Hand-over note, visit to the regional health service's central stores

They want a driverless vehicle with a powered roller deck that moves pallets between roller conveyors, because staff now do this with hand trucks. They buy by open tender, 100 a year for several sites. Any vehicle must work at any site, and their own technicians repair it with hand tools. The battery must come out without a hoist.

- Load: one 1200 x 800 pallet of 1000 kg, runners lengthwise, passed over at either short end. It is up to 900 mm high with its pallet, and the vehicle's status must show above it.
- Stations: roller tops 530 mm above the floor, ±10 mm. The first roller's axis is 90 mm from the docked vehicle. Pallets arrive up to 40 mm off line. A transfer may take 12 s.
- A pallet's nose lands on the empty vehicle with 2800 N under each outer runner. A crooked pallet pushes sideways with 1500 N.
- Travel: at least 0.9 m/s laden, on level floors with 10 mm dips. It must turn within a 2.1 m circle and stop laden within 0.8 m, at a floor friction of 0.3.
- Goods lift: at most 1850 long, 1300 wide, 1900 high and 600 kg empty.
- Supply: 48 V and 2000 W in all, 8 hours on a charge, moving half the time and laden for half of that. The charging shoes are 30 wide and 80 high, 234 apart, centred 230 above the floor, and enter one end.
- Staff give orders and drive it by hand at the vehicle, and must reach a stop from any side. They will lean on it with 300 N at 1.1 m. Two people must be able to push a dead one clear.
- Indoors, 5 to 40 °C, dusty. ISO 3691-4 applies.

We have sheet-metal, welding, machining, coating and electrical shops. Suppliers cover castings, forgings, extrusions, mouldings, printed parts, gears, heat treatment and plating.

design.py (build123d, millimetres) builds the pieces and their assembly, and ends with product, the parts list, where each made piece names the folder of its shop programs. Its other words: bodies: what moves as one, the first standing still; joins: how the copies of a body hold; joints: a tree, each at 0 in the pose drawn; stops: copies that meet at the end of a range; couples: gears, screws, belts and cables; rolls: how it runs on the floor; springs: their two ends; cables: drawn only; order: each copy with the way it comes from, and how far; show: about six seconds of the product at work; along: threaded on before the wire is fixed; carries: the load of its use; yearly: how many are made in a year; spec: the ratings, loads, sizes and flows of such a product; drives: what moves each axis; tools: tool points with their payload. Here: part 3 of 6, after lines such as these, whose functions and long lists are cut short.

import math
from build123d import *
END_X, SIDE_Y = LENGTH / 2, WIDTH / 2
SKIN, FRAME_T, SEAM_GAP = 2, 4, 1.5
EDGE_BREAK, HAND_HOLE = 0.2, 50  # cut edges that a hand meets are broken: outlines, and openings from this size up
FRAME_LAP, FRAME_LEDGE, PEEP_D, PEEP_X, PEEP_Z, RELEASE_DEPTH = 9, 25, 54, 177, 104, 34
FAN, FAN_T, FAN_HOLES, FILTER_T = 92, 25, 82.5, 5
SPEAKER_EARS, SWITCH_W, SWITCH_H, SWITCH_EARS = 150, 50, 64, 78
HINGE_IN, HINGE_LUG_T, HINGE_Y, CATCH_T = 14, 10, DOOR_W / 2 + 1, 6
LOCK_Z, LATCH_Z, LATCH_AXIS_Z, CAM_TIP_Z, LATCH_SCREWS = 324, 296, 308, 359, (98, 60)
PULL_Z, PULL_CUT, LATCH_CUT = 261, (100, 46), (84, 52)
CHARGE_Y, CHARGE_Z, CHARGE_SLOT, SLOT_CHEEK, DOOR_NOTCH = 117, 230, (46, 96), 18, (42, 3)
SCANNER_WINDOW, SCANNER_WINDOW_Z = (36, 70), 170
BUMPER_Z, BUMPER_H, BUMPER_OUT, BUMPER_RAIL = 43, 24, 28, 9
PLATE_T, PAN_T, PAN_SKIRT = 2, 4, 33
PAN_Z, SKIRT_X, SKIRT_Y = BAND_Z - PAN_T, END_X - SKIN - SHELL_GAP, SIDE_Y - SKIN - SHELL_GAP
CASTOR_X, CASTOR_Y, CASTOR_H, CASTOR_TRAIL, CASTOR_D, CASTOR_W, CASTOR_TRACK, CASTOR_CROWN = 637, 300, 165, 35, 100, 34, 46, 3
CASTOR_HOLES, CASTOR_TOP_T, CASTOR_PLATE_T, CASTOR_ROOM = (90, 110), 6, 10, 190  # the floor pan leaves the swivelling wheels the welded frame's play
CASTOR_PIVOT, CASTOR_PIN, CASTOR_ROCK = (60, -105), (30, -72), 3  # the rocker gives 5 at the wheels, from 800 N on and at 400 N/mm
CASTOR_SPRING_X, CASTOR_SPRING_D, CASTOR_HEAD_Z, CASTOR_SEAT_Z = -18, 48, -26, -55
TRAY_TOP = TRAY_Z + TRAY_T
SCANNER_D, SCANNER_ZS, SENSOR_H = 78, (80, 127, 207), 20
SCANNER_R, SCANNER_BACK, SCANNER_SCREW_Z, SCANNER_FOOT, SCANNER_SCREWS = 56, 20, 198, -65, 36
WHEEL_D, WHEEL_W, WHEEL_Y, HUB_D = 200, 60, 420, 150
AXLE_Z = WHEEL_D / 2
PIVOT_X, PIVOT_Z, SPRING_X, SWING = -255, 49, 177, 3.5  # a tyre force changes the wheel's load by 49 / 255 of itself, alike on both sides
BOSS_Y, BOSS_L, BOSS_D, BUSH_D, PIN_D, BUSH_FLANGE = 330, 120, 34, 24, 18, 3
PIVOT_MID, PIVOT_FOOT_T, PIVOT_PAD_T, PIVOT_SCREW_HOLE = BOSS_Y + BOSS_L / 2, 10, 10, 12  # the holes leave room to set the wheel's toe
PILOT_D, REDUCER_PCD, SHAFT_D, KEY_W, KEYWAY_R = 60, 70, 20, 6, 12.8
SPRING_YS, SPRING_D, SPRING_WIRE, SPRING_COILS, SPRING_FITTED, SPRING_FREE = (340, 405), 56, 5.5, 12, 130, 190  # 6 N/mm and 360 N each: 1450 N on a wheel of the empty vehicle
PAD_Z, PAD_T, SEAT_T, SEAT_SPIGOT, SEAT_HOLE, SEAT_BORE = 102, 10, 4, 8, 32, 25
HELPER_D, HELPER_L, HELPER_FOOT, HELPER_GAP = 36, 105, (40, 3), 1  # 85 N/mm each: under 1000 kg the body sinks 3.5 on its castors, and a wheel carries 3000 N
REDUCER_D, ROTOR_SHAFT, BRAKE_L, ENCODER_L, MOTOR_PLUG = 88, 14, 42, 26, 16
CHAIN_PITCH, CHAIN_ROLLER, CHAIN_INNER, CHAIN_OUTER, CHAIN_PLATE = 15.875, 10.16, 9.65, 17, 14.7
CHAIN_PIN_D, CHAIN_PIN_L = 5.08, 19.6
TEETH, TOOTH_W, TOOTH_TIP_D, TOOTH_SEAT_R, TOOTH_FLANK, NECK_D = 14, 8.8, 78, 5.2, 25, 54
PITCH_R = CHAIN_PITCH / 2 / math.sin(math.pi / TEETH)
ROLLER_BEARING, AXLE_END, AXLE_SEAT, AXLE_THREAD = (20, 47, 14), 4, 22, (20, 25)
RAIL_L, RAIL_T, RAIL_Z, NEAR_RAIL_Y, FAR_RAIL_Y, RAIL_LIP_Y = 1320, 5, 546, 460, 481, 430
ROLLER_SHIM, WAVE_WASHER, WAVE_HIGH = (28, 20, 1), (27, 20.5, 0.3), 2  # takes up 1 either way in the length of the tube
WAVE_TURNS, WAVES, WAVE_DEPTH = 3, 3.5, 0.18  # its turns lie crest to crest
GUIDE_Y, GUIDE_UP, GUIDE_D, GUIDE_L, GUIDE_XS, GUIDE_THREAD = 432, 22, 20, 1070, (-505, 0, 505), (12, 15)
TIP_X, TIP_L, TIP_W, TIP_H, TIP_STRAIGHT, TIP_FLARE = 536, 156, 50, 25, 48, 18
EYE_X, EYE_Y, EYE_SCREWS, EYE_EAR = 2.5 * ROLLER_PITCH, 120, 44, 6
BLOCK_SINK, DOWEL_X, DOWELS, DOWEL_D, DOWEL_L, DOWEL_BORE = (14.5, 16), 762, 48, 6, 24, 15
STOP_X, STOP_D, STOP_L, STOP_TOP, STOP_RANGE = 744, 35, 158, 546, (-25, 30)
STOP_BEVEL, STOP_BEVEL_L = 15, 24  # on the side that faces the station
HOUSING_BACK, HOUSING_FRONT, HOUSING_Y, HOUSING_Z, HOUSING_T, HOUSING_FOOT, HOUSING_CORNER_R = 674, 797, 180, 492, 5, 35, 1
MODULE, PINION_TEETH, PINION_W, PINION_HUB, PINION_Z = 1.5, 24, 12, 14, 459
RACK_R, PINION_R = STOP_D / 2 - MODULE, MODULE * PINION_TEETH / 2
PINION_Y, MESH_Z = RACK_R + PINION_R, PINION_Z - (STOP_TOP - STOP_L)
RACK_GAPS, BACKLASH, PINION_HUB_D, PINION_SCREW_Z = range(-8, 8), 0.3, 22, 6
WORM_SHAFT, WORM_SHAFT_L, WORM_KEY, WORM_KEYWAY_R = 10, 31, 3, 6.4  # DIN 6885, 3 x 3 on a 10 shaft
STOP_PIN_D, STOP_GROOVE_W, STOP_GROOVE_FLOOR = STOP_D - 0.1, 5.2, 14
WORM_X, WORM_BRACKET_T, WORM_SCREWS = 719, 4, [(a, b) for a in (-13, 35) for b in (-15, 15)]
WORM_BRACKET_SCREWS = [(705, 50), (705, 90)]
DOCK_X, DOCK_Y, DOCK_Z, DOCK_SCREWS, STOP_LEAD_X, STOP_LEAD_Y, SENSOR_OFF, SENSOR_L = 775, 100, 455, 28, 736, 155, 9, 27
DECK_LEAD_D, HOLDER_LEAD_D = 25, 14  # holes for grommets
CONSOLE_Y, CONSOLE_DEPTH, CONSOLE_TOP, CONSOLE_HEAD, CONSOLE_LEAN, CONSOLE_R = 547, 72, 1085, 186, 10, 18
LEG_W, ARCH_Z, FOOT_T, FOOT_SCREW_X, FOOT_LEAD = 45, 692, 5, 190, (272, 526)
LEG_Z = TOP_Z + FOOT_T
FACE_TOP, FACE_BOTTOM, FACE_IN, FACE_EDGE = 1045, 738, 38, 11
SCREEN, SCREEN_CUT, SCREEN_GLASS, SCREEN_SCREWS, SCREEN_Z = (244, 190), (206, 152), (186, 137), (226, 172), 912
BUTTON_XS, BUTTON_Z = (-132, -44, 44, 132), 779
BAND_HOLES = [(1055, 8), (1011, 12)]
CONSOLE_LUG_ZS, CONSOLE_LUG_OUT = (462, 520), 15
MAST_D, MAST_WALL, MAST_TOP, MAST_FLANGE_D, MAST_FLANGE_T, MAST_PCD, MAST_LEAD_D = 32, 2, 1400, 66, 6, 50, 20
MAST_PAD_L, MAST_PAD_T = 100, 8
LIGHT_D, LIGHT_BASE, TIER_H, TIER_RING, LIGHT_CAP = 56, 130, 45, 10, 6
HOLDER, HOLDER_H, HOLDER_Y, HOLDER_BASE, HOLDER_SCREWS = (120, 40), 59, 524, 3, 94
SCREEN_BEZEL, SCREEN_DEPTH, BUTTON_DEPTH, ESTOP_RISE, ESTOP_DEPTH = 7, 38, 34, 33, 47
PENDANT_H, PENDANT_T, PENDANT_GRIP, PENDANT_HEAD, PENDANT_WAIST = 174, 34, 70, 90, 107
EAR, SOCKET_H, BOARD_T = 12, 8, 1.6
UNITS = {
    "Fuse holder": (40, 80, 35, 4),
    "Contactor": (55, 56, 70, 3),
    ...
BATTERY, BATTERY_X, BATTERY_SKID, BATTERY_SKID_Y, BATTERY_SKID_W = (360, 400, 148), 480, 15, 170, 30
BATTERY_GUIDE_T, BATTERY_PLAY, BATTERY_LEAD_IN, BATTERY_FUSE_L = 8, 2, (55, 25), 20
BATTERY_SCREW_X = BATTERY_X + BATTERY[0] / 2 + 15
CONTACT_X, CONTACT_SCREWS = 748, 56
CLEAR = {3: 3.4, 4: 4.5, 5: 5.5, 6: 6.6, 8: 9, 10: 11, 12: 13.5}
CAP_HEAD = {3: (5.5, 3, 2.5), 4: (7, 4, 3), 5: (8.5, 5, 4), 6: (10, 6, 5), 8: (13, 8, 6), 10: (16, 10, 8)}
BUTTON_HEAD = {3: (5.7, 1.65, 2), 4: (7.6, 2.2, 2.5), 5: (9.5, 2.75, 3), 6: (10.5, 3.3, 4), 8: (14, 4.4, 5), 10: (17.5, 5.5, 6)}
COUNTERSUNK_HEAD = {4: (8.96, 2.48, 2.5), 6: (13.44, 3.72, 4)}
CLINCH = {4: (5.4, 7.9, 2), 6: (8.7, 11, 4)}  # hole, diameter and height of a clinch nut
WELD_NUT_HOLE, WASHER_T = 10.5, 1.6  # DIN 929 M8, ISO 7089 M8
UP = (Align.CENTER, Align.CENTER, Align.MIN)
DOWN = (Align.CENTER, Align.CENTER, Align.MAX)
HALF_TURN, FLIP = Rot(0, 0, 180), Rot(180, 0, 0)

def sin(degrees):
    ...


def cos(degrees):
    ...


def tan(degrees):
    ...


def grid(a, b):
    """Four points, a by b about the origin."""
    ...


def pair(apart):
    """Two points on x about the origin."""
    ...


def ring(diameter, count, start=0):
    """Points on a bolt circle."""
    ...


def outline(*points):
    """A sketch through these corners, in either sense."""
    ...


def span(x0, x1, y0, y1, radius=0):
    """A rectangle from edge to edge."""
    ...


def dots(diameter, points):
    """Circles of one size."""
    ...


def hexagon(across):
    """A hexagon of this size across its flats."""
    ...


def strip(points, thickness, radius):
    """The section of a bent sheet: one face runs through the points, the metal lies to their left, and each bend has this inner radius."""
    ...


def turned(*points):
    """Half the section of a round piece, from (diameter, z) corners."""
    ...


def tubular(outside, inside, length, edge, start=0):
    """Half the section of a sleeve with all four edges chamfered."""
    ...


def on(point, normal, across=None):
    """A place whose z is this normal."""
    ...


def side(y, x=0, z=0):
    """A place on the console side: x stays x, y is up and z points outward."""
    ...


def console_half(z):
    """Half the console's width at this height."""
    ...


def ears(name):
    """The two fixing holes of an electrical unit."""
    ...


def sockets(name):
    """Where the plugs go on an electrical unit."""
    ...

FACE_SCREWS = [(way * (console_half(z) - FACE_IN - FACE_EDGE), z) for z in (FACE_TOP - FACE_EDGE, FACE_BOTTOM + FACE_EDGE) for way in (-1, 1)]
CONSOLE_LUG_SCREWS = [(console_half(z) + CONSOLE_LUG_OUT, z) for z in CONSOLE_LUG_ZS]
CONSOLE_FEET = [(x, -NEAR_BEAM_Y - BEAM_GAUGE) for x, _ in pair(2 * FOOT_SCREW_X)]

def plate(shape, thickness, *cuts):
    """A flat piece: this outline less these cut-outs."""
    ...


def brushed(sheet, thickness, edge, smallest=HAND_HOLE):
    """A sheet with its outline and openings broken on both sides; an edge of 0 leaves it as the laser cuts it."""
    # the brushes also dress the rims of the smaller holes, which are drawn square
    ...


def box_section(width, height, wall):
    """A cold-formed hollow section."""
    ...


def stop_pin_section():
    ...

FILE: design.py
def make_stop_pin():
    root, tip, half = RACK_R - 1.25 * MODULE, RACK_R + 1.2 * MODULE, math.pi * MODULE / 4 + BACKLASH / 4
    narrow, wide, r = half - 1.25 * MODULE * tan(20), half + 1.2 * MODULE * tan(20), STOP_PIN_D / 2
    with BuildPart() as pin:
        revolve(turned(*stop_pin_section()), Axis.Z)
        extrude(Plane.XZ * outline((r, STOP_L - STOP_BEVEL_L), (r, STOP_L), (r - STOP_BEVEL_L * tan(STOP_BEVEL), STOP_L)), STOP_D, both=True, mode=Mode.SUBTRACT)
        with BuildSketch(Plane.YZ):  # rack
            with Locations(*[(0, MESH_Z + k * math.pi * MODULE) for k in RACK_GAPS]):
                add(outline((root, -narrow), (tip, -wide), (tip, wide), (root, narrow)))
        extrude(amount=STOP_D, both=True, mode=Mode.SUBTRACT)
        with BuildSketch(Plane.XZ.offset(STOP_GROOVE_FLOOR)):  # keeps it from turning and ends its travel
            with Locations((0, MESH_Z - sum(STOP_RANGE) / 2)):
                SlotCenterToCenter(STOP_RANGE[1] - STOP_RANGE[0], STOP_GROOVE_W, rotation=90)
        extrude(amount=STOP_D, mode=Mode.SUBTRACT)
    return pin.part


def pinion_section():
    top, tip = PINION_HUB + PINION_W, 2 * (PINION_R + MODULE)
    return [(WORM_SHAFT + 1, 0), (PINION_HUB_D - 1, 0), (PINION_HUB_D, 0.5), (PINION_HUB_D, PINION_HUB), (tip, PINION_HUB), (tip, top), (WORM_SHAFT, top), (WORM_SHAFT, 0.5)]


def make_stop_pinion():
    base, root, tip = PINION_R * cos(20), PINION_R - 1.25 * MODULE, PINION_R + MODULE + 0.2
    involute = lambda r: math.sqrt((r / base) ** 2 - 1) - math.acos(base / r)
    half = lambda r: (math.pi * MODULE + BACKLASH) / 4 / PINION_R - involute(PINION_R) + involute(max(r, base))
    flank = [(r * math.cos(half(r)), r * math.sin(half(r))) for r in (root, base, (base + tip) / 2, tip)]
    with BuildSketch() as gap:
        with BuildLine():
            for way in (-1, 1):
                a, b, c, d = [(x, way * y) for x, y in flank]
                Line(a, b)
                ThreePointArc(b, c, d)
            for x, y in (flank[0], flank[-1]):
                Line((x, -y), (x, y))
        make_face()
    with BuildPart() as pinion:
        revolve(turned(*pinion_section()), Axis.Z)
        with BuildSketch(Plane.XY.offset(PINION_HUB)):
            with PolarLocations(0, PINION_TEETH, start_angle=180 / PINION_TEETH):
                add(gap.sketch)
        extrude(amount=PINION_W, mode=Mode.SUBTRACT)
        extrude(span(0, WORM_KEYWAY_R, -WORM_KEY / 2, WORM_KEY / 2), PINION_HUB + PINION_W, mode=Mode.SUBTRACT)
        extrude(Plane.YZ * dots(4, [(0, PINION_SCREW_Z)]), PINION_HUB_D / 2, mode=Mode.SUBTRACT)
    return pinion.part


def make_worm_bracket():
    top, t = HOUSING_Z - HOUSING_T - PINION_Z, WORM_BRACKET_T
    with BuildPart() as bracket:
        extrude(Plane.XZ.offset(19.5) * strip([(t, -22), (t, top), (-25, top)], t, t), -86)
        with BuildSketch(Plane.YZ):
            Circle(7)
            add(dots(CLEAR[4], WORM_SCREWS))
        extrude(amount=t, mode=Mode.SUBTRACT)
        extrude(Plane.XY.offset(top) * dots(4, [(x - WORM_X, y - PINION_Y) for x, y in WORM_BRACKET_SCREWS]), -t, mode=Mode.SUBTRACT)
    return bracket.part


# ---------------------------------------------------------------- console


def trapezium(inset, low, high, top_r, low_r=0):
    """An outline that leans like the console's sides, this far inside them."""
    with BuildSketch(mode=Mode.PRIVATE) as shape:
        add(outline(*[(way * (console_half(z) - inset), z) for way, z in ((1, low), (1, high), (-1, high), (-1, low))]))
        fillet(shape.vertices().group_by(Axis.Y)[-1], top_r)
        if low_r:
            fillet(shape.vertices().group_by(Axis.Y)[0], low_r)
    return shape.sketch


def console_plate(*cuts):
    return plate(trapezium(0, LEG_Z, CONSOLE_TOP, CONSOLE_R), SKIN, trapezium(LEG_W, LEG_Z - 5, ARCH_Z, CONSOLE_R - SKIN), *cuts)


def make_console_front(edge=EDGE_BREAK):
    return brushed(console_plate(trapezium(FACE_IN, FACE_BOTTOM, FACE_TOP, 10, 10)), SKIN, edge)


def make_console_back(edge=EDGE_BREAK):
    return brushed(console_plate(), SKIN, edge)


def console_band(inset, top, way):
    """The strip that closes the console's edge; way 1 puts the metal inside the outline."""
    low = LEG_Z + (SKIN * sin(CONSOLE_LEAN) if way > 0 else 0)
    points = [(hand * (console_half(z) - inset), z) for hand, z in ((1, low), (1, top), (-1, top), (-1, low))]
    with BuildPart(mode=Mode.PRIVATE) as band:
        extrude(strip(points[::way], SKIN, CONSOLE_R - SKIN), CONSOLE_DEPTH / 2 - SKIN, both=True)
    return band.part


def make_outer_band(edge=EDGE_BREAK):
    with BuildPart() as band:
        add(console_band(0, CONSOLE_TOP, 1))
        with BuildSketch(Plane.XZ.offset(-CONSOLE_TOP)):
            Circle(MAST_LEAD_D / 2)
            add(dots(CLEAR[5], ring(MAST_PCD, 4, 45)))
        extrude(amount=SKIN, mode=Mode.SUBTRACT)
        for z, d in BAND_HOLES:
            with Locations(*[on((way * console_half(z), z, 0), (way * cos(CONSOLE_LEAN), sin(CONSOLE_LEAN), 0)) for way in (-1, 1)]):
                Cylinder(d / 2, 3 * SKIN, mode=Mode.SUBTRACT)
    return brushed(band.part, SKIN, edge, smallest=min(d for _, d in BAND_HOLES))


def make_mast_pad():
    half = CONSOLE_DEPTH / 2 - SKIN
    return plate(span(-MAST_PAD_L / 2, MAST_PAD_L / 2, -half, half), MAST_PAD_T, dots(MAST_LEAD_D, [(0, 0)]), dots(5, ring(MAST_PCD, 4, 45)))


def make_inner_band():
    return console_band(LEG_W, ARCH_Z, -1)


def make_face_frame():
    return plate(trapezium(FACE_IN - FRAME_LAP, FACE_BOTTOM - FRAME_LAP, FACE_TOP + FRAME_LAP, 10, 10), FRAME_T, trapezium(FACE_IN + 20, FACE_BOTTOM + 20, FACE_TOP - 20, 5, 5), dots(4, FACE_SCREWS))


def make_face_plate(edge=EDGE_BREAK):
    w, h = SCREEN_CUT
    face = plate(trapezium(FACE_IN + 1, FACE_BOTTOM + 1, FACE_TOP - 1, 9, 9), SKIN, span(-w / 2, w / 2, SCREEN_Z - h / 2, SCREEN_Z + h / 2, 2),
                 dots(CLEAR[4], FACE_SCREWS + [(a, SCREEN_Z + b) for a, b in grid(*SCREEN_SCREWS)]), dots(22.3, [(x, BUTTON_Z) for x in BUTTON_XS]))
    return brushed(face, SKIN, edge)


def make_console_foot():
    shape = span(FOOT_SCREW_X - 15, console_half(LEG_Z) + 5, -NEAR_RAIL_Y - 5, -CONSOLE_Y, 3)
    return plate(shape, FOOT_T, dots(CLEAR[8], CONSOLE_FEET[1:]), dots(DECK_LEAD_D + 3, [(FOOT_LEAD[0], -FOOT_LEAD[1])]))


def make_console_lug():
    low, high = CONSOLE_LUG_ZS[0] - 13, CONSOLE_LUG_ZS[1] + 16
    with BuildSketch() as shape:
        add(outline(*[(console_half(z) + x, z) for x, z in ((-25, low), (28, low), (28, high), (-25, high))]))
        fillet(shape.vertices(), 4)
    return plate(shape.sketch, CONSOLE_Y - CONSOLE_DEPTH - NEAR_RAIL_Y, dots(CLEAR[5], CONSOLE_LUG_SCREWS))


def make_mast_tube():
    length = MAST_TOP - CONSOLE_TOP - 2 * MAST_FLANGE_T
    with BuildPart() as tube:
        Cylinder(MAST_D / 2, length, align=UP)
        Cylinder(MAST_D / 2 - MAST_WALL, length, align=UP, mode=Mode.SUBTRACT)
    return tube.part


def make_mast_flange():
    return plate(dots(MAST_FLANGE_D, [(0, 0)]), MAST_FLANGE_T, dots(MAST_LEAD_D, [(0, 0)]), dots(CLEAR[5], ring(MAST_PCD, 4, 45)))


def make_holder_tube():
    with BuildPart() as tube:
        extrude(box_section(*HOLDER, SKIN), HOLDER_H)
    return tube.part


def make_holder_base():
    w, h = HOLDER[0] / 2 + 3, HOLDER[1] / 2 + 3
    return plate(span(-w, w, -h, h, 4), HOLDER_BASE, dots(HOLDER_LEAD_D + 3, [(0, 0)]), dots(CLEAR[4], pair(HOLDER_SCREWS)))


# ---------------------------------------------------------------- standard parts


def shank(d, length):
    return [(0, -length), (0.8 * d, -length), (d, 0.1 * d - length)]


def make_cap_screw(d, length):  # ISO 4762
    head, high, key = CAP_HEAD[d]
    with BuildPart() as screw:
        revolve(turned(*shank(d, length), (d, 0), (head, 0), (head, 0.9 * high), (head - 0.2 * high, high), (0, high)), Axis.Z)
        extrude(Plane.XY.offset(high) * hexagon(key), -0.55 * high, mode=Mode.SUBTRACT)
    return screw.part


def make_button_screw(d, length):  # ISO 7380
    head, high, key = BUTTON_HEAD[d]
    with BuildPart() as screw:
        with BuildSketch(Plane.XZ):
            with BuildLine():
                Polyline((0.65 * key, high), (0, high), *[(a / 2, z) for a, z in shank(d, length)], (d / 2, 0), (head / 2, 0), (head / 2, 0.15 * high))
                RadiusArc((0.65 * key, high), (head / 2, 0.15 * high), 0.55 * head)
            make_face()
        revolve(axis=Axis.Z)
        extrude(Plane.XY.offset(high) * hexagon(key), -0.6 * high, mode=Mode.SUBTRACT)
    return screw.part


def make_countersunk_screw(d, length):  # ISO 10642
    head, high, key = COUNTERSUNK_HEAD[d]
    with BuildPart() as screw:
        revolve(turned(*shank(d, length), (d, -high), (head, 0), (0, 0)), Axis.Z)
        extrude(hexagon(key), -0.45 * d, mode=Mode.SUBTRACT)
    return screw.part


def make_set_screw(d, length):  # ISO 4026
    with BuildPart() as screw:
        revolve(turned(*shank(d, length), (d, 0), (0, 0)), Axis.Z)
        extrude(hexagon(d / 2), -0.6 * d, mode=Mode.SUBTRACT)
    return screw.part


def make_tapping_screw():  # ISO 7049 ST2.9 x 9.5
    with BuildPart() as screw:
        revolve(turned((0, -9.5), (0.6, -9.5), (2.9, -7.2), (2.9, 0), (5.5, 0), (5.5, 1.4), (3.6, 2.4), (0, 2.4)), Axis.Z)
        for turn in (0, 90):
            extrude(Rot(0, 0, turn) * Pos(0, 0, 2.4) * span(-1.4, 1.4, -0.3, 0.3), -1.3, mode=Mode.SUBTRACT)
    return screw.part


def make_shoulder_screw():  # ISO 7379 6 x 10
    with BuildPart() as screw:
        revolve(turned(*shank(5, 9.5), (5, -2.4), (3.8, -2.4), (3.8, 0), (5.98, 0), (5.98, 10), (10, 10), (10, 14.5), (0, 14.5)), Axis.Z)
        extrude(Plane.XY.offset(14.5) * hexagon(3), -2.5, mode=Mode.SUBTRACT)
    return screw.part


def make_nut(d, across, high, collar=0):
    edge = min(0.08 * across, high / 4)
    with BuildPart() as nut:
        extrude(hexagon(across), high)
        revolve(turned((d, 0), (across, 0), (1.2 * across, edge), (1.2 * across, high - edge), (across, high), (d, high)), Axis.Z, mode=Mode.INTERSECT)
        if collar:
            revolve(turned((d, high), (0.94 * across, high), (0.8 * across, high + collar), (d, high + collar)), Axis.Z)
    return nut.part


def make_sleeve(outside, inside, length):
    """A washer, spacer, wrapped bush, rubber sleeve or bearing ring."""
    with BuildPart() as sleeve:
        Cylinder(outside / 2, length, align=UP)
        Cylinder(inside / 2, length, align=UP, mode=Mode.SUBTRACT)
    return sleeve.part


def make_outer_ring(bearing, inside):
    with BuildPart() as race:
        revolve(tubular(bearing[1], inside, bearing[2], 0.3), Axis.Z)
    return race.part


def make_rod(d, length):
    with BuildPart() as rod:
        revolve(turned(*shank(d, length), (d, 0), (0, 0)), Axis.Z)
    return rod.part


def make_stud():  # M4 x 40, self-clinching
    with BuildPart() as stud:
        revolve(turned((0, 0), (4, 0), (4, 39.5), (3.1, 40), (0, 40)), Axis.Z)
    return stud.part


def make_dowel():  # ISO 2338
    with BuildPart() as dowel:
        Cylinder(DOWEL_D / 2, DOWEL_L, align=UP)
        chamfer(dowel.edges().filter_by(GeomType.CIRCLE), 0.6)
    return dowel.part


def make_roller_inner_ring():
    """6204. The balls in its raceway take the wave washer's push over to the outer ring."""
    bore, _, width = ROLLER_BEARING
    with BuildPart() as race:
        add(make_sleeve(28.6, bore, width))
        with Locations((0, 0, width / 2 - 1)):
            add(make_sleeve(30, 27, 2), mode=Mode.SUBTRACT)
    return race.part


def make_roller_outer_ring():
    with BuildPart() as race:
        add(make_outer_ring(ROLLER_BEARING, 29.2))
        with Locations((0, 0, ROLLER_BEARING[2] / 2 - 0.95)):
            add(make_sleeve(30, 27.4, 1.9))
    return race.part

def make_wave_washer():
    outside, inside, thick = WAVE_WASHER
    wound, rise = 360 * WAVE_TURNS, WAVE_HIGH - thick - WAVE_DEPTH
    path = [(a, rise * a / wound + WAVE_DEPTH * (1 - cos(WAVES * a)) / 2) for a in range(0, wound + 1, 10)]
    rims = [Edge.make_spline([(d / 2 * cos(a), d / 2 * sin(a), z) for a, z in path]) for d in (inside, outside)]
    with BuildPart() as washer:
        extrude(Face.make_surface_from_curves(*rims), amount=thick, dir=(0, 0, 1))
    return washer.part


def make_clinch_nut(d):
    hole, outside, high = CLINCH[d]
    with BuildPart() as nut:
        revolve(turned((d, -0.9), (hole, -0.9), (hole, 0), (outside, 0), (outside, high), (d, high)), Axis.Z)
    return nut.part


def make_weld_nut():  # DIN 929 M8
    with BuildPart() as nut:
        extrude(hexagon(14), 6.5)
        Cylinder(WELD_NUT_HOLE / 2 - 0.1, 1, align=DOWN)
        Cylinder(4, 20, mode=Mode.SUBTRACT)
    return nut.part


def make_standoff(d, across, length, stud):
    with BuildPart() as standoff:
        extrude(hexagon(across), length)
        revolve(turned(*shank(d, stud), (d, 0), (0, 0)), Axis.Z)
        extrude(Plane.XY.offset(length) * dots(d, [(0, 0)]), -stud - d / 3, mode=Mode.SUBTRACT)
    return standoff.part


def make_grommet(hole, bore, length):
    with BuildPart() as grommet:
        revolve(turned((bore, -1.5), (1.4 * hole, -1.5), (1.4 * hole, 0), (hole + 0.4, 0), (hole + 0.4, length - 0.5), (hole - 0.6, length), (bore, length)), Axis.Z)
    return grommet.part


def make_blanking_plug():
    with BuildPart() as plug:
        revolve(turned((0, -FRAME_T - 1), (21.5, -FRAME_T - 1), (22.7, -FRAME_T), (22.7, 0), (30, 0), (29, 2), (0, 2)), Axis.Z)
    return plug.part


def make_lifting_plug():
    with BuildPart() as plug:
        revolve(turned(*shank(12, 14), (12, 0), (28, 0), (28, 2), (24, 4), (0, 4)), Axis.Z)
        extrude(Plane.XY.offset(4) * hexagon(6), -3, mode=Mode.SUBTRACT)
    return plug.part


def make_helper_spring():  # a lip at its top grips the rod; the bore flares, so that its steel foot follows the spring seat's arc clear of the rod
    (foot, thick), top = HELPER_FOOT, HELPER_L
    with BuildPart() as helper:
        revolve(turned((SEAT_BORE, 0), (foot, 0), (foot, thick), (HELPER_D, thick), (HELPER_D, top), (11.6, top), (11.6, top - 12), (CLEAR[12], top - 14)), Axis.Z)
    return helper.part


def make_flanged_bush():
    with BuildPart() as bush:
        revolve(turned((PIN_D, -15), (BUSH_D - 1.2, -15), (BUSH_D, -14.4), (BUSH_D, 0), (30, 0), (30, BUSH_FLANGE), (PIN_D + 1.2, BUSH_FLANGE), (PIN_D, BUSH_FLANGE - 0.6)), Axis.Z)
    return bush.part


def make_shaft_circlip(groove, thick, width, lug):  # DIN 471
    radius = groove / 2
    with BuildPart() as clip:
        with BuildSketch():
            add(dots(groove + 1.6 * width, [(0, 0.2 * width)]))
            add(span(-1.45 * lug, 1.45 * lug, -radius - lug, -0.6 * radius))
            Circle(radius + lug, mode=Mode.INTERSECT)
            Circle(radius, mode=Mode.SUBTRACT)
            add(span(-0.45 * lug, 0.45 * lug, -groove, 0), mode=Mode.SUBTRACT)
            add(dots(2, [(x, -math.sqrt((radius + lug / 2) ** 2 - x**2)) for x, _ in pair(1.9 * lug)]), mode=Mode.SUBTRACT)
        extrude(amount=thick)
    return clip.part


def make_bore_circlip(groove, thick, width, lug):  # DIN 472
    radius = groove / 2
    with BuildPart() as clip:
        with BuildSketch():
            Circle(radius)
            add(dots(groove - 1.6 * width, [(0, -0.2 * width)]), mode=Mode.SUBTRACT)
            add(span(-1.6 * lug, 1.6 * lug, 3 - radius, lug + 2 - radius))
            add(span(-0.6 * lug, 0.6 * lug, -groove, 0), mode=Mode.SUBTRACT)
            add(dots(3, [(x, lug - 2 - radius) for x, _ in pair(2.2 * lug)]), mode=Mode.SUBTRACT)
        extrude(amount=thick)
    return clip.part


def make_chain(links, phase):
    """A closed chain round two like sprockets, the second on x; phase is where the first roller lies, in pitches."""
    apart, wrap = links * CHAIN_PITCH, TEETH // 2
    half = [Vector(s * CHAIN_PITCH - apart / 2, PITCH_R) if s < links else Vector(apart / 2, 0) + Vector(0, PITCH_R).rotate(Axis.Z, (links - s) * 360 / TEETH)
            for s in [k + phase for k in range(links + wrap)]]
    pins = [(apart / 2 + way * p.X, way * p.Y) for way in (-1, 1) for p in half]
    with BuildPart() as chain:
        with BuildSketch(Plane.XY.offset(-CHAIN_OUTER / 2), Plane.XY.offset(CHAIN_INNER / 2)):
            with Locations((apart / 2, 0)):
                SlotCenterToCenter(apart, 2 * PITCH_R + CHAIN_PLATE)
                SlotCenterToCenter(apart, 2 * PITCH_R - CHAIN_PLATE, mode=Mode.SUBTRACT)
        extrude(amount=(CHAIN_OUTER - CHAIN_INNER) / 2)
        extrude(dots(CHAIN_ROLLER, pins), CHAIN_INNER / 2, both=True)
        extrude(dots(CHAIN_PIN_D, pins), CHAIN_PIN_L / 2, both=True)
    return chain.part


# ---------------------------------------------------------------- bought drives


def motor_plugs(size):
    """Where the power and the encoder cable leave a gear motor."""
    rear = -size["reducer"] - size["motor"]
    return [(0, size["frame"] / 2 + MOTOR_PLUG, z) for z in (rear + 25, rear - BRAKE_L + 14)]


def make_gear_motor_case(size):
    frame, pilot, joint = size["frame"], size["pilot"] - 0.04, -size["reducer"]
    rear = joint - size["motor"]
    tail = rear - BRAKE_L - ENCODER_L
    with BuildPart() as case:
        revolve(turned((0, 5), (pilot - 1, 5), (pilot, 4.5), (pilot, 0), (REDUCER_D - 1, 0), (REDUCER_D, -0.5), (REDUCER_D, -24), (80, -28), (80, joint), (frame - 4, joint),
                       (frame - 4, tail + 3), (frame - 10, tail), (0, tail)), Axis.Z)
        with BuildSketch(Plane.XY.offset(joint)) as section:
            Rectangle(frame, frame)
            chamfer(section.vertices(), frame / 8)
        extrude(amount=rear - BRAKE_L - joint)
        for x, y, z in motor_plugs(size):
            with Locations(on((x, y, z), (0, 1, 0))):
                Cylinder(10, MOTOR_PLUG + 1, align=DOWN)
        bore = ROTOR_SHAFT + 0.1
        revolve(turned((0, 5), (SHAFT_D + 0.1, 5), (SHAFT_D + 0.1, -20), (58, -20), (58, joint + 10), (bore, joint + 10), (bore, joint - 8), (frame - 10, joint - 8), (frame - 10, rear + 8),
                       (bore, rear + 8), (bore, rear), (frame - 14, rear), (frame - 14, tail + 3), (0, tail + 3)), Axis.Z, mode=Mode.SUBTRACT)
        extrude(dots(6, ring(REDUCER_PCD, 4, 45)), -16, mode=Mode.SUBTRACT)
    return case.part


def make_gear_motor_output(size):
    tip, carrier = size["shaft"], 10.1 - size["reducer"]
    with BuildPart() as output:
        revolve(turned((0, tip), (SHAFT_D - 2, tip), (SHAFT_D, tip - 1), (SHAFT_D, -20.1), (57, -20.1), (57, carrier), (ROTOR_SHAFT + 1, carrier), (ROTOR_SHAFT + 1, carrier + 50), (0, carrier + 50)), Axis.Z)
        extrude(Plane.XY.offset(tip - 3) * span(0, KEYWAY_R - 0.3, 0.01 - KEY_W / 2, KEY_W / 2 - 0.01), -25)
    return output.part


def stack(size):
    """The top and the length of a motor's laminations."""
    return -size["reducer"] - 24, size["motor"] - 48


def make_gear_motor_stator(size):
    frame, (top, length) = size["frame"], stack(size)
    with BuildPart() as stator:
        with BuildSketch(Plane.XY.offset(top)):
            Circle(frame / 2 - 5)
            Circle(frame / 4 + 0.5, mode=Mode.SUBTRACT)
            add(dots(frame / 10, ring(0.67 * frame, 12)), mode=Mode.SUBTRACT)
        extrude(amount=-length)
    return stator.part


def make_gear_motor_winding(size):
    frame, (top, length) = size["frame"], stack(size)
    with BuildPart() as winding:
        extrude(Plane.XY.offset(top) * dots(frame / 10, ring(0.67 * frame, 12)), -length)
        for start in (top, top - length - 12):
            revolve(tubular(0.81 * frame, 0.53 * frame, 12, 1, start), Axis.Z)
    return winding.part


def make_gear_motor_rotor(size):
    d, magnets, (top, length) = ROTOR_SHAFT, size["frame"] / 2, stack(size)
    sun, tail = 59.5 - size["reducer"], 8 - size["reducer"] - size["motor"] - BRAKE_L - ENCODER_L
    with BuildPart() as rotor:
        revolve(turned((0, sun), (d, sun), (d, top), (magnets, top), (magnets, top - length), (d, top - length), (d, tail), (0, tail)), Axis.Z)
    return rotor.part


def make_gear_motor_brake(size):
    d, top = size["frame"] - 14, -size["reducer"] - size["motor"]
    with BuildPart() as brake:
        revolve(turned((ROTOR_SHAFT + 0.4, top), (d, top), (d, top - 24), (d - 12, top - 24), (d - 12, top - 32), (d - 2, top - 32), (d - 2, top - BRAKE_L), (ROTOR_SHAFT + 0.4, top - BRAKE_L)), Axis.Z)
    return brake.part


def make_gear_motor_encoder(size):
    d, top = size["frame"] - 14, -size["reducer"] - size["motor"] - BRAKE_L
    with BuildPart() as encoder:
        revolve(turned((ROTOR_SHAFT + 0.4, top), (d, top), (d, top - 3), (38, top - 3), (38, top - 20), (ROTOR_SHAFT + 0.4, top - 20)), Axis.Z)
    return encoder.part


WORM_TAIL = (96, 3, -17)


def make_worm_motor_case():
    with BuildPart() as case:
        extrude(span(-18, 40, -20, 20, 3), -33)
        Cylinder(6.5, 1, align=UP)
        extrude(Plane.YZ.offset(40) * dots(31.5, [WORM_TAIL[1:]]), 52)
        extrude(Plane.YZ.offset(92) * dots(12, [WORM_TAIL[1:]]), WORM_TAIL[0] - 92)
        bore = WORM_SHAFT + 0.1
        revolve(turned((0, 1), (bore, 1), (bore, -8), (30, -8), (30, -20), (bore, -20), (bore, -28), (0, -28)), Axis.Z, mode=Mode.SUBTRACT)
        extrude(dots(4, WORM_SCREWS), -7, mode=Mode.SUBTRACT)
    return case.part


def make_worm_motor_output():
    d, tip = WORM_SHAFT - 0.02, WORM_SHAFT_L
    with BuildPart() as output:
        revolve(turned((0, tip), (d - 1, tip), (d, tip - 0.5), (d, -8.1), (29, -8.1), (29, -19.9), (d, -19.9), (d, -27), (0, -27)), Axis.Z)
        extrude(Plane.XY.offset(tip - 2) * span(0, WORM_KEYWAY_R - 0.2, 0.01 - WORM_KEY / 2, WORM_KEY / 2 - 0.01), -22)
    return output.part


def make_tyre():
    with BuildPart() as tyre:
        Cylinder(WHEEL_D / 2, WHEEL_W, align=UP)
        fillet(tyre.edges().filter_by(GeomType.CIRCLE), 5)
        Cylinder(HUB_D / 2, WHEEL_W, align=UP, mode=Mode.SUBTRACT)
    return tyre.part


CASTOR_AXLE, CASTOR_HUB, ROCKER_T = (-CASTOR_TRAIL, CASTOR_D / 2 - CASTOR_H), 26, 10


def make_castor_top():
    with BuildPart() as top:
        extrude(span(-57.5, 57.5, -70, 70, 12), -CASTOR_TOP_T)
        extrude(dots(CLEAR[10], grid(*CASTOR_HOLES)), -CASTOR_TOP_T, mode=Mode.SUBTRACT)
        revolve(turned((0, -CASTOR_TOP_T), (88, -CASTOR_TOP_T), (88, -12), (24, -12), (24, -18.1), (50, -18.1), (50, -22), (0, -22)), Axis.Z)
    return top.part


def make_castor_fork():
    """Two cheeks ahead of the wheels, with the rocker's pivot and its stop pin."""
    (x, z), inner = CASTOR_PIVOT, ROCKER_T / 2 + 0.1
    with BuildPart() as fork:
        revolve(turned((24.1, -12), (88, -12), (88, CASTOR_HEAD_Z), (0, CASTOR_HEAD_Z), (0, -23), (52, -23), (52, -18), (24.1, -18)), Axis.Z)
        with BuildSketch(Plane.XZ.offset(inner), Plane.XZ.offset(-inner - 8)) as cheek:
            add(outline((12, CASTOR_HEAD_Z), (41, CASTOR_HEAD_Z), (x + 15, z + 15), (x + 15, z - 15), (x - 22, z - 15), (12, -66)))
            fillet(cheek.vertices().group_by(Axis.Y)[0], 12)
        extrude(amount=8)
        extrude(Plane.XZ * dots(14, [CASTOR_PIVOT]), inner + 11, both=True)
        extrude(Plane.XZ * dots(10, [CASTOR_PIN]), inner + 10, both=True)
    return fork.part


def make_castor_rocker():
    """One leg between the two wheels, with the spring's seat above them."""
    (x, z), inner, outer = CASTOR_AXLE, (CASTOR_TRACK - CASTOR_HUB) / 2 - 0.2, (CASTOR_TRACK + CASTOR_HUB) / 2 + 0.2
    (a, b), under = CASTOR_PIVOT, CASTOR_SEAT_Z - 6
    arm = (Vector(CASTOR_PIN) - Vector(CASTOR_PIVOT)).rotate(Axis.Z, CASTOR_ROCK / 2)
    with BuildPart() as rocker:
        with BuildSketch(Plane.XZ) as leg:
            add(outline((x - 5, CASTOR_SEAT_Z), (x - 18, z - 18), (x + 18, z - 18), (a + 14, b - 14), (a + 14, b + 14), (CASTOR_PIN[0] + 14, CASTOR_SEAT_Z)))
            fillet(leg.vertices().group_by(Axis.Y)[0], 10)
            add(dots(14.1, [CASTOR_PIVOT]), mode=Mode.SUBTRACT)
            with Locations((a + arm.X, b + arm.Y)):  # the stop pin ends the travel both ways
                SlotCenterToCenter(arm.length * math.radians(CASTOR_ROCK), 10.04, rotation=math.degrees(math.atan2(arm.X, -arm.Y)), mode=Mode.SUBTRACT)
        extrude(amount=ROCKER_T / 2, both=True)
        extrude(Plane.XY.offset(under) * dots(CASTOR_SPRING_D + 4, [(CASTOR_SPRING_X, 0)]), CASTOR_SEAT_Z - under)
        extrude(Plane.XZ * dots(28, [CASTOR_AXLE]), inner, both=True)
        extrude(Plane.XZ * dots(20, [CASTOR_AXLE]), outer, both=True)
        for way in (-1, 1):
            extrude(Plane.XZ.offset(way * outer) * dots(28, [CASTOR_AXLE]), way * 3)
    return rocker.part


def make_castor_wheel():
    edge, side_z, hub = CASTOR_D / 2 - CASTOR_CROWN, CASTOR_W / 2, CASTOR_HUB / 2
    with BuildPart() as wheel:
        with BuildSketch(Plane.XZ):
            with BuildLine():
                half = [(edge, side_z), (38, side_z), (35, hub), (10.05, hub)]
                Polyline(*half, *[(r, -z) for r, z in half[::-1]])
                ThreePointArc((edge, -side_z), (CASTOR_D / 2, 0), (edge, side_z))
            make_face()
        revolve(axis=Axis.Z)
    return wheel.part


# ---------------------------------------------------------------- bought electrics


def make_unit(name, fins=0):
    length, width, height, count = UNITS[name]
    with BuildPart() as unit:
        extrude(span(-length / 2, length / 2, -width / 2, width / 2, 4), height)
        extrude(span(-12, 12, -width / 2 - EAR, width / 2 + EAR, 3), 3)
        extrude(dots(CLEAR[4], ears(name)), 3, mode=Mode.SUBTRACT)
        with BuildSketch(Plane.XY.offset(height)):
            with Locations(*sockets(name)):
                RectangleRounded(16, min(width / count - 2.5, 18), 1.5)
        extrude(amount=SOCKET_H)
        for x in [way * (length / 2 - 8 - 7 * k) for way in (-1, 1) for k in range(fins)]:
            extrude(Plane.XY.offset(height) * span(x - 2, x + 2, -width, width), -10, mode=Mode.SUBTRACT)
    return unit.part


BATTERY_PLUGS = [(BATTERY_X + BATTERY[0] / 2 + 6, y, 110) for y in (-20, 20, 60, -70)]  # minus, plus, data and a socket for a hand charger; they face the door


def make_battery():
    length, width, height = BATTERY
    rear, front = BATTERY_X - length / 2, BATTERY_X + length / 2
    skid = outline((rear, BATTERY_SKID), (rear, 4), (rear + 10, 0), (front + 28, 0), (front + 28, 4), (front, 4), (front, BATTERY_SKID))  # its nose climbs from the door on to the tray
    with BuildPart() as battery:
        extrude(Plane.XY.offset(BATTERY_SKID) * span(rear, front, -width / 2, width / 2, 8), height)
        for y in (-BATTERY_SKID_Y, BATTERY_SKID_Y):
            extrude(Plane.XZ.offset(-y) * skid, BATTERY_SKID_W / 2, both=True)
            extrude(dots(CLEAR[6], [(BATTERY_SCREW_X, y)]), 4, mode=Mode.SUBTRACT)
        with BuildSketch(Plane.XY.offset(40)):  # handle
            add(span(front - 20, front + 42, -70, 70, 12))
            add(span(front - 20, front + 32, -60, 60, 4), mode=Mode.SUBTRACT)
        extrude(amount=12)
        extrude(Plane.YZ.offset(front) * dots(24, [p[1:] for p in BATTERY_PLUGS]), BATTERY_PLUGS[0][0] - front)
        extrude(Plane.YZ.offset(BATTERY_PLUGS[1][0]) * dots(8, [BATTERY_PLUGS[1][1:]]), -16, mode=Mode.SUBTRACT)
    return battery.part


def make_battery_fuse():
    with BuildPart() as fuse:
        extrude(hexagon(24), BATTERY_FUSE_L)
        revolve(turned(*shank(8, 12), (8, 0), (0, 0)), Axis.Z)
    return fuse.part


CONTACT_FACE = END_X - 22 - CONTACT_X


def make_contact_block():
    high = CHARGE_Z - TRAY_TOP
    with BuildPart() as block:
        extrude(span(-14, 14, -36, 36, 3), 6)
        extrude(span(-14, CONTACT_FACE, -20, 20, 2), 2 * high - 8)
        extrude(span(15, CONTACT_FACE + 1, -21, 21), 8, mode=Mode.SUBTRACT)
        extrude(Plane.YZ.offset(CONTACT_FACE) * dots(14, [(0, high + z) for z, _ in pair(50)]), -30, mode=Mode.SUBTRACT)
        extrude(Plane.YZ.offset(CONTACT_FACE - 26) * dots(18, [(0, high + z) for z, _ in pair(50)]), -4, mode=Mode.SUBTRACT)
        extrude(dots(CLEAR[4], [(0, y) for y, _ in pair(CONTACT_SCREWS)]), 6, mode=Mode.SUBTRACT)
    return block.part


def make_contact_pad():
    with BuildPart() as pad:
        extrude(span(-14, 14, -43, 43, 2), 6)
        extrude(dots(14, [(0, y) for y, _ in pair(50)]), -30)
        extrude(Plane.XY.offset(-26) * dots(18, [(0, y) for y, _ in pair(50)]), -4)
        with BuildSketch(Plane.XY.offset(6)):
            with GridLocations(0, 29, 1, 3):
                RectangleRounded(28, 24, 2)
        extrude(amount=10)
    return pad.part


def make_scanner():
    _, low, high = SCANNER_ZS
    front = SCANNER_R + SCANNER_D / 2
    with BuildPart() as scanner:
        with BuildSketch(Plane.XY.offset(low)):
            add(dots(SCANNER_D, [(SCANNER_R, 0)]))
            add(span(SCANNER_BACK, SCANNER_R, -SCANNER_D / 2, SCANNER_D / 2))
            add(span(0, SCANNER_BACK, -SCANNER_D, SCANNER_D), mode=Mode.SUBTRACT)
        extrude(amount=high - low)
        extrude(Plane.XY.offset(high) * dots(16, [(SCANNER_R, 0)]), SOCKET_H)
        extrude(Plane.YZ.offset(front - 4) * span(-10, 10, SCANNER_WINDOW_Z - 14, SCANNER_WINDOW_Z + 22), 5, mode=Mode.SUBTRACT)
        extrude(Plane.YZ.offset(front - 4) * dots(14, [(0, SCANNER_WINDOW_Z - 24)]), 5, mode=Mode.SUBTRACT)
        extrude(Plane.YZ.offset(SCANNER_BACK) * dots(5, [(a, SCANNER_SCREW_Z) for a, _ in pair(SCANNER_SCREWS)]), 9, mode=Mode.SUBTRACT)
    return scanner.part


def make_scanner_hood():
    high = SCANNER_ZS[1] - SCANNER_ZS[0]
    with BuildPart() as hood:
        revolve(turned((0, 0), (56, 0), (62, 3), (70, high - 18), (SCANNER_D, high - 14), (SCANNER_D, high), (0, high)), Axis.Z)
    return hood.part


def make_floor_sensor(length, screws):
    with BuildPart() as sensor:
        extrude(span(-length / 2, length / 2, -screws / 2 - 10, screws / 2 + 10, 5), -SENSOR_H)
        Cylinder(8, SOCKET_H + PAN_T, align=UP)
        extrude(dots(CLEAR[4], [(0, y) for y, _ in pair(screws)]), -SENSOR_H, mode=Mode.SUBTRACT)
    return sensor.part


def make_static_strap():
    with BuildPart() as strap:
        extrude(Plane.XZ * strip([(12, 0), (-16, 0), (-50, 1.7 - PAN_Z)], 3, 6), 12.5, both=True)
        extrude(dots(CLEAR[4], [(0, 0)]), -3, mode=Mode.SUBTRACT)
    return strap.part


def make_fan():
    with BuildPart() as fan:
        with BuildSketch():
            RectangleRounded(FAN, FAN, 5)
            Circle(FAN / 2 - 1.5, mode=Mode.SUBTRACT)
            add(dots(4.3, grid(FAN_HOLES, FAN_HOLES)), mode=Mode.SUBTRACT)
        extrude(amount=FAN_T)
        Cylinder(17, FAN_T, align=UP)
        for turn in (45, 135):
            extrude(Rot(0, 0, turn) * Pos(0, 0, FAN_T) * span(-FAN / 2, FAN / 2, -2, 2), -2.5)
        for k in range(7):
            with Locations(Rot(0, 0, k * 360 / 7) * Pos(28, 0, 11) * Rot(50, 0, 0)):
                Box(29, 20, 1.2)
    return fan.part


def make_fan_filter():  # the mat in its frame is left out
    return plate(span(-FAN / 2, FAN / 2, -FAN / 2, FAN / 2, 5), FILTER_T, dots(FAN - 4, [(0, 0)]), dots(CLEAR[4], grid(FAN_HOLES, FAN_HOLES)))


FAN_GUARD_T = 1.6


def make_fan_guard():
    with BuildPart() as guard:
        with BuildSketch():
            for turn in (45, 135):
                Rectangle(FAN_HOLES / sin(45), 3, rotation=turn)
            Circle(9, mode=Mode.SUBTRACT)
            for radius in range(9, FAN // 2, 7):
                add(dots(2 * (radius + FAN_GUARD_T), [(0, 0)]) - dots(2 * radius, [(0, 0)]))
            add(dots(8, grid(FAN_HOLES, FAN_HOLES)))
            add(dots(CLEAR[4], grid(FAN_HOLES, FAN_HOLES)), mode=Mode.SUBTRACT)
        extrude(amount=FAN_GUARD_T)
    return guard.part


def make_speaker():
    with BuildPart() as speaker:
        with BuildSketch():
            Circle(55)
            SlotOverall(SPEAKER_EARS + 18, 22)
            add(dots(CLEAR[4], pair(SPEAKER_EARS)), mode=Mode.SUBTRACT)
        extrude(amount=2)
        revolve(turned((0, 2), (104, 2), (60, 28), (70, 28), (70, 44), (0, 44)), Axis.Z)
        revolve(turned((0, 0), (98, 0), (30, 20), (0, 14)), Axis.Z, mode=Mode.SUBTRACT)
    return speaker.part


SWITCH_DEPTH = 52


def make_main_switch():
    with BuildPart() as switch:
        extrude(Plane.XY.offset(SKIN + 1) * span(-SWITCH_W / 2, SWITCH_W / 2, -SWITCH_H / 2, SWITCH_H / 2, 2), -SWITCH_DEPTH - SKIN - 1)
        extrude(span(-12, 12, -SWITCH_EARS / 2 - 7, SWITCH_EARS / 2 + 7, 3), -6)
        extrude(dots(4, [(0, y) for y, _ in pair(SWITCH_EARS)]), -6, mode=Mode.SUBTRACT)
        extrude(Plane.YZ * outline((-20, SKIN), (20, SKIN), (20, SKIN + 4), (0, SKIN + 2), (-20, SKIN + 2)), 15, both=True)  # rocker
    return switch.part


ULTRASONIC_L = 48


def make_ultrasonic_head():
    with BuildPart() as head:
        revolve(turned((0, -ULTRASONIC_L), (12, -ULTRASONIC_L), (12, -38), (30, -38), (30, 0), (44, 0), (44, 1.5), (41, 3), (28, 3), (26, 1), (0, 1)), Axis.Z)
    return head.part


def make_stop_sensor():
    with BuildPart() as sensor:
        revolve(turned((0, 0), (4, 0), (4, SENSOR_L - 3), (3.4, SENSOR_L), (0, SENSOR_L)), Axis.Z)
    return sensor.part


def make_dock_sensor():
    with BuildPart() as sensor:
        extrude(span(-12, 12, -21, 21, 2), DOCK_Z - 15 - HOUSING_Z + HOUSING_T)
        extrude(Plane.YZ.offset(12) * dots(12, [(y, DOCK_Z - HOUSING_Z + HOUSING_T) for y, _ in pair(16)]), 3.5)
        extrude(dots(4, [(0, y) for y, _ in pair(DOCK_SCREWS)]), -8, mode=Mode.SUBTRACT)
    return sensor.part


def make_load_eye():
    with BuildPart() as eye:
        extrude(span(-8, 8, -EYE_SCREWS / 2 - 5, EYE_SCREWS / 2 + 5, 2), -EYE_EAR)
        extrude(span(-8, 8, -16, 16, 2), -SENSOR_H)
        Cylinder(5.5, PLATE_T, align=UP)
        extrude(dots(3, [(0, y) for y, _ in pair(EYE_SCREWS)]), -EYE_EAR, mode=Mode.SUBTRACT)
    return eye.part


def make_bumper(length):
    """A hollow safety edge, whose barbed foot snaps behind the lips of its rail."""
    lip, half = BUMPER_RAIL - 2, BUMPER_H / 2
    with BuildPart() as bumper:
        with BuildSketch(Plane.YZ) as section:
            add(span(-half, half, BUMPER_RAIL, BUMPER_OUT))
            fillet(section.vertices().group_by(Axis.Y)[-1], half - 1)
            add(outline((-6, 4.5), (6, 4.5), (7.7, lip), (6.9, lip), (6.9, BUMPER_RAIL), (-6.9, BUMPER_RAIL), (-6.9, lip), (-7.7, lip)))
        extrude(amount=length / 2, both=True)
        extrude(Plane.YZ * dots(13, [(0, BUMPER_OUT - 10)]), length / 2 - 5, both=True, mode=Mode.SUBTRACT)
    return bumper.part


def make_stop_button_body():
    with BuildPart() as body:
        revolve(turned((0, -14), (22, -14), (22, 0), (27, 0), (27, 13), (0, 13)), Axis.Z)
    return body.part


def make_stop_button_head():
    with BuildPart() as head:
        revolve(turned((0, 13), (28, 13), (31, ESTOP_RISE - 9), (40, ESTOP_RISE - 6), (40, ESTOP_RISE - 1.5), (37, ESTOP_RISE), (0, ESTOP_RISE)), Axis.Z)
    return head.part


def make_stop_button_contacts():
    with BuildPart() as contacts:
        extrude(span(-15, 15, -19, 19, 2), -8)
        extrude(span(-10, 10, -19, 19, 1), 14 - ESTOP_DEPTH)
    return contacts.part


def make_push_button():
    with BuildPart() as button:
        revolve(turned((0, -BUTTON_DEPTH), (18, -BUTTON_DEPTH), (18, -16), (22, -16), (22, 0), (25, 0), (25, 1.2), (23, 2.2), (19.4, 2.2), (19.4, 1.2), (17, 1.2), (17, 2.5), (0, 2.5)), Axis.Z)
    return button.part


def make_release_switch():
    with BuildPart() as switch:
        revolve(turned((0, -RELEASE_DEPTH), (18, -RELEASE_DEPTH), (18, -16), (22, -16), (22, 0), (36, 0), (36, 1), (34, 2), (14, 2), (14, -10), (0, -10)), Axis.Z)
    return switch.part


def make_release_barrel():
    with BuildPart() as barrel:
        Cylinder(7, 12, align=DOWN)
        extrude(span(-1, 1, -4, 4), -7, mode=Mode.SUBTRACT)
    return barrel.part


def make_aerial():
    with BuildPart() as aerial:
        revolve(turned((0, -10), (6, -10), (6, 0), (10, 0), (10, 14), (9, 16), (8, 63), (6, 65), (0, 65)), Axis.Z)
    return aerial.part


def make_screen():
    (w, h), (a, b), (c, d) = SCREEN, SCREEN_CUT, SCREEN_GLASS
    with BuildPart() as screen:
        extrude(span(-w / 2, w / 2, -h / 2, h / 2, 5), SCREEN_BEZEL)
        chamfer(screen.faces().sort_by(Axis.Z)[-1].edges(), 2)
        extrude(span(1 - a / 2, a / 2 - 1, 1 - b / 2, b / 2 - 1, 3), -SCREEN_DEPTH)
        extrude(Plane.XY.offset(SCREEN_BEZEL) * span(-c / 2 - 1.2, c / 2 + 1.2, -d / 2 - 1.2, d / 2 + 1.2), -4, mode=Mode.SUBTRACT)
        extrude(dots(4, grid(*SCREEN_SCREWS)), 5.5, mode=Mode.SUBTRACT)
    return screen.part


def make_glass(width, height):
    return plate(span(-width / 2, width / 2, -height / 2, height / 2), 1.5)


def make_light_base():
    with BuildPart() as base:
        revolve(turned((0, 0), (MAST_FLANGE_D - 4, 0), (MAST_FLANGE_D - 4, 8), (38, 8), (24, 20), (24, 76), (LIGHT_D - 4, 80), (LIGHT_D, 82), (LIGHT_D, LIGHT_BASE), (0, LIGHT_BASE)), Axis.Z)
        with Locations(on((0, 0, 52), (0, 1, 0))):  # folding knuckle
            Cylinder(22, 34)
            Cylinder(7, 40)
        extrude(dots(5, ring(MAST_PCD, 4, 45)), 8, mode=Mode.SUBTRACT)
    return base.part


def make_light_tier():
    with BuildPart() as tier:
        revolve(tubular(LIGHT_D, LIGHT_D - 6, TIER_H, 0.5), Axis.Z)
    return tier.part


def make_light_ring(high):
    with BuildPart() as band:
        Cylinder(LIGHT_D / 2, high, align=UP)
        fillet(band.edges().filter_by(GeomType.CIRCLE).sort_by(Axis.Z)[-1], high / 8)
    return band.part


PENDANT_SCREEN, PENDANT_SCREEN_Z, PENDANT_KEYS, PENDANT_SEAM = (57, 46), 137, [(x, z) for x in (-18, 0, 18) for z in (64, 80)], -13


def pendant_outline(inset=0):
    half = [(PENDANT_GRIP / 2 - inset, 0), (PENDANT_GRIP / 2 - inset, PENDANT_WAIST - 18), (PENDANT_HEAD / 2 - inset, PENDANT_WAIST), (PENDANT_HEAD / 2 - inset, PENDANT_H)]
    with BuildSketch(mode=Mode.PRIVATE) as shape:
        add(outline(*half, *[(-x, y) for x, y in half[::-1]]))
        fillet(shape.vertices().group_by(Axis.Y)[-1], 12)
    return shape.sketch


def make_pendant_grip():
    with BuildPart() as grip:
        with BuildSketch():
            add(pendant_outline())
            add(span(-PENDANT_HEAD, PENDANT_HEAD, 0, PENDANT_WAIST + 4), mode=Mode.INTERSECT)
        extrude(amount=-PENDANT_T + 4)
        extrude(pendant_outline(4), 8 - PENDANT_T, mode=Mode.SUBTRACT)
    return grip.part


def make_pendant():
    (w, h), z = PENDANT_SCREEN, PENDANT_SCREEN_Z
    with BuildPart() as pendant:
        extrude(Plane.XY.offset(4) * pendant_outline(), -PENDANT_T)
        fillet(pendant.faces().sort_by(Axis.Z)[-1].edges(), 3)
        add(make_pendant_grip(), mode=Mode.SUBTRACT)
        extrude(Plane.XY.offset(4) * span(-w / 2, w / 2, z - h / 2, z + h / 2), -2, mode=Mode.SUBTRACT)
        extrude(Plane.XY.offset(4) * dots(9, PENDANT_KEYS), 1.2)
        with BuildSketch(Plane.XY.offset(PENDANT_SEAM)):
            add(span(-PENDANT_HEAD, PENDANT_HEAD, PENDANT_WAIST + 4, 2 * PENDANT_H))
            add(offset(pendant_outline(), -0.6, mode=Mode.PRIVATE), mode=Mode.SUBTRACT)
        extrude(amount=0.5, both=True, mode=Mode.SUBTRACT)
        extrude(Plane.XZ.offset(1 - PENDANT_H) * dots(9, [(-22, PENDANT_SEAM)]), -9)
    return pendant.part


# ---------------------------------------------------------------- bought door fittings

CAM_GRIP = SKIN + CATCH_T + 1
LOCK_L = CAM_GRIP - 0.2


def make_lock_barrel():
    with BuildPart() as barrel:
        revolve(turned((13.1, -LOCK_L), (19, -LOCK_L), (19, 0), (23, 0), (23, 1), (19, 2.5), (13.1, 2.5)), Axis.Z)
        for way in (-1, 1):
            extrude(span(8 * way, 10 * way, -10, 10), -LOCK_L, mode=Mode.SUBTRACT)
    return barrel.part


def make_lock_plug():
    with BuildPart() as plug:
        revolve(turned((0, -CAM_GRIP), (13, -CAM_GRIP), (13, 2.5), (0, 2.5)), Axis.Z)
        extrude(Plane.XY.offset(-CAM_GRIP) * span(-3.5, 3.5, -3.5, 3.5), -4)
        extrude(Plane.XY.offset(2.5) * span(-1, 1, -4, 4), -7, mode=Mode.SUBTRACT)
    return plug.part


def make_cam(axis_z):
    return plate(span(-8, 8, -9, CAM_TIP_Z - axis_z, 4), 2, span(-3.5, 3.5, -3.5, 3.5))


def make_latch_dish():
    (w, h), up = LATCH_CUT, LATCH_AXIS_Z - LATCH_Z
    with BuildPart() as dish:
        extrude(span(-56, 56, -36, 36, 4), 2.5)
        extrude(span(0.3 - w / 2, w / 2 - 0.3, 0.3 - h / 2, h / 2 - 0.3, 2), -LOCK_L)
        extrude(Plane.XY.offset(2.5) * span(2 - w / 2, w / 2 - 2, 2 - h / 2, h / 2 - 2, 3), -8.5, mode=Mode.SUBTRACT)
        extrude(dots(CLEAR[3], grid(*LATCH_SCREWS)), 2.5, mode=Mode.SUBTRACT)
        extrude(dots(13.1, [(0, up)]), -LOCK_L, mode=Mode.SUBTRACT)
    return dish.part


def make_latch_knob():
    with BuildPart() as knob:
        revolve(turned((0, -CAM_GRIP), (13, -CAM_GRIP), (13, -6), (21, -6), (21, -3), (0, -3)), Axis.Z)
        extrude(Plane.XY.offset(-CAM_GRIP) * span(-3.5, 3.5, -3.5, 3.5), -4)
        extrude(Plane.XY.offset(-3) * span(-3, 3, -10, 10, 2), 6)
    return knob.part


def make_door_pull():
    w, h = PULL_CUT[0] / 2 - 0.2, PULL_CUT[1] / 2 - 0.2
    with BuildPart() as pull:
        extrude(span(-58, 58, -30, 30, 3), 2.5)
        extrude(span(-w, w, -h, h, 2), -20)
        for way in (-1, 1):  # barbs
            extrude(Plane.YZ * outline((way * h, -SKIN), (way * (h + 0.8), -SKIN), (way * h, -SKIN - 5)), 15, both=True)
        extrude(span(2 - w, w - 2, 2 - h, h - 2, 2), -18, mode=Mode.SUBTRACT)
        extrude(span(2 - w, w - 2, 2 - h, h - 12, 2), 2.5, mode=Mode.SUBTRACT)
    return pull.part


# ---------------------------------------------------------------- where the copies stand


def both(*places):
    """These places, and the same half a turn round the vehicle."""
    return [turn * place for turn in (Location(), HALF_TURN) for place in places]


def spots(places, points, z=0, turn=Location()):
    """These points on each of these places."""
    return [place * Pos(x, y, z) * turn for place in places for x, y in points]


def along(places, *heights, turn=Location()):
    """These heights on the axis of each of these places."""
    return [place * Pos(0, 0, z) * turn for place in places for z in heights]


def across(x, y, z):
    """A place whose z points along +y."""
    return on((x, y, z), (0, 1, 0), (1, 0, 0))


def each_side(x, z, thickness, *ys):
    """Upright plates that face the same way: at these distances on the console side, and then on the far side."""
    return [side(y, x, z) for y in ys] + [side(-y - thickness, x, z) for y in ys]


def each_tip(z, thickness):
    """A plate at each end of the far guide bar; the second is turned over."""
    return [Pos(TIP_X, GUIDE_Y, z), Pos(-TIP_X, GUIDE_Y, z + thickness) * Rot(0, 180, 0)]


HERE, SIDEWAYS = Location(), Rot(0, 90, 0)
CORNERS = [(1, 1), (1, -1), (-1, -1), (-1, 1)]
INSIDE_Y, INSIDE_X = SIDE_Y - SKIN, END_X - SKIN
CASTORS = [Pos(a * CASTOR_X, b * CASTOR_Y, CASTOR_H) for a, b in CORNERS]
AXLES, PIVOTS = both(side(0, 0, AXLE_Z)), [side(0, PIVOT_X, PIVOT_Z), across(PIVOT_X, 0, PIVOT_Z)]
RODS = [Pos(SPRING_X, way * y) for way in (-1, 1) for y in SPRING_YS]
PIVOT_BRACKETS = [Pos(PIVOT_X, way * PIVOT_MID) for way in (-1, 1)]
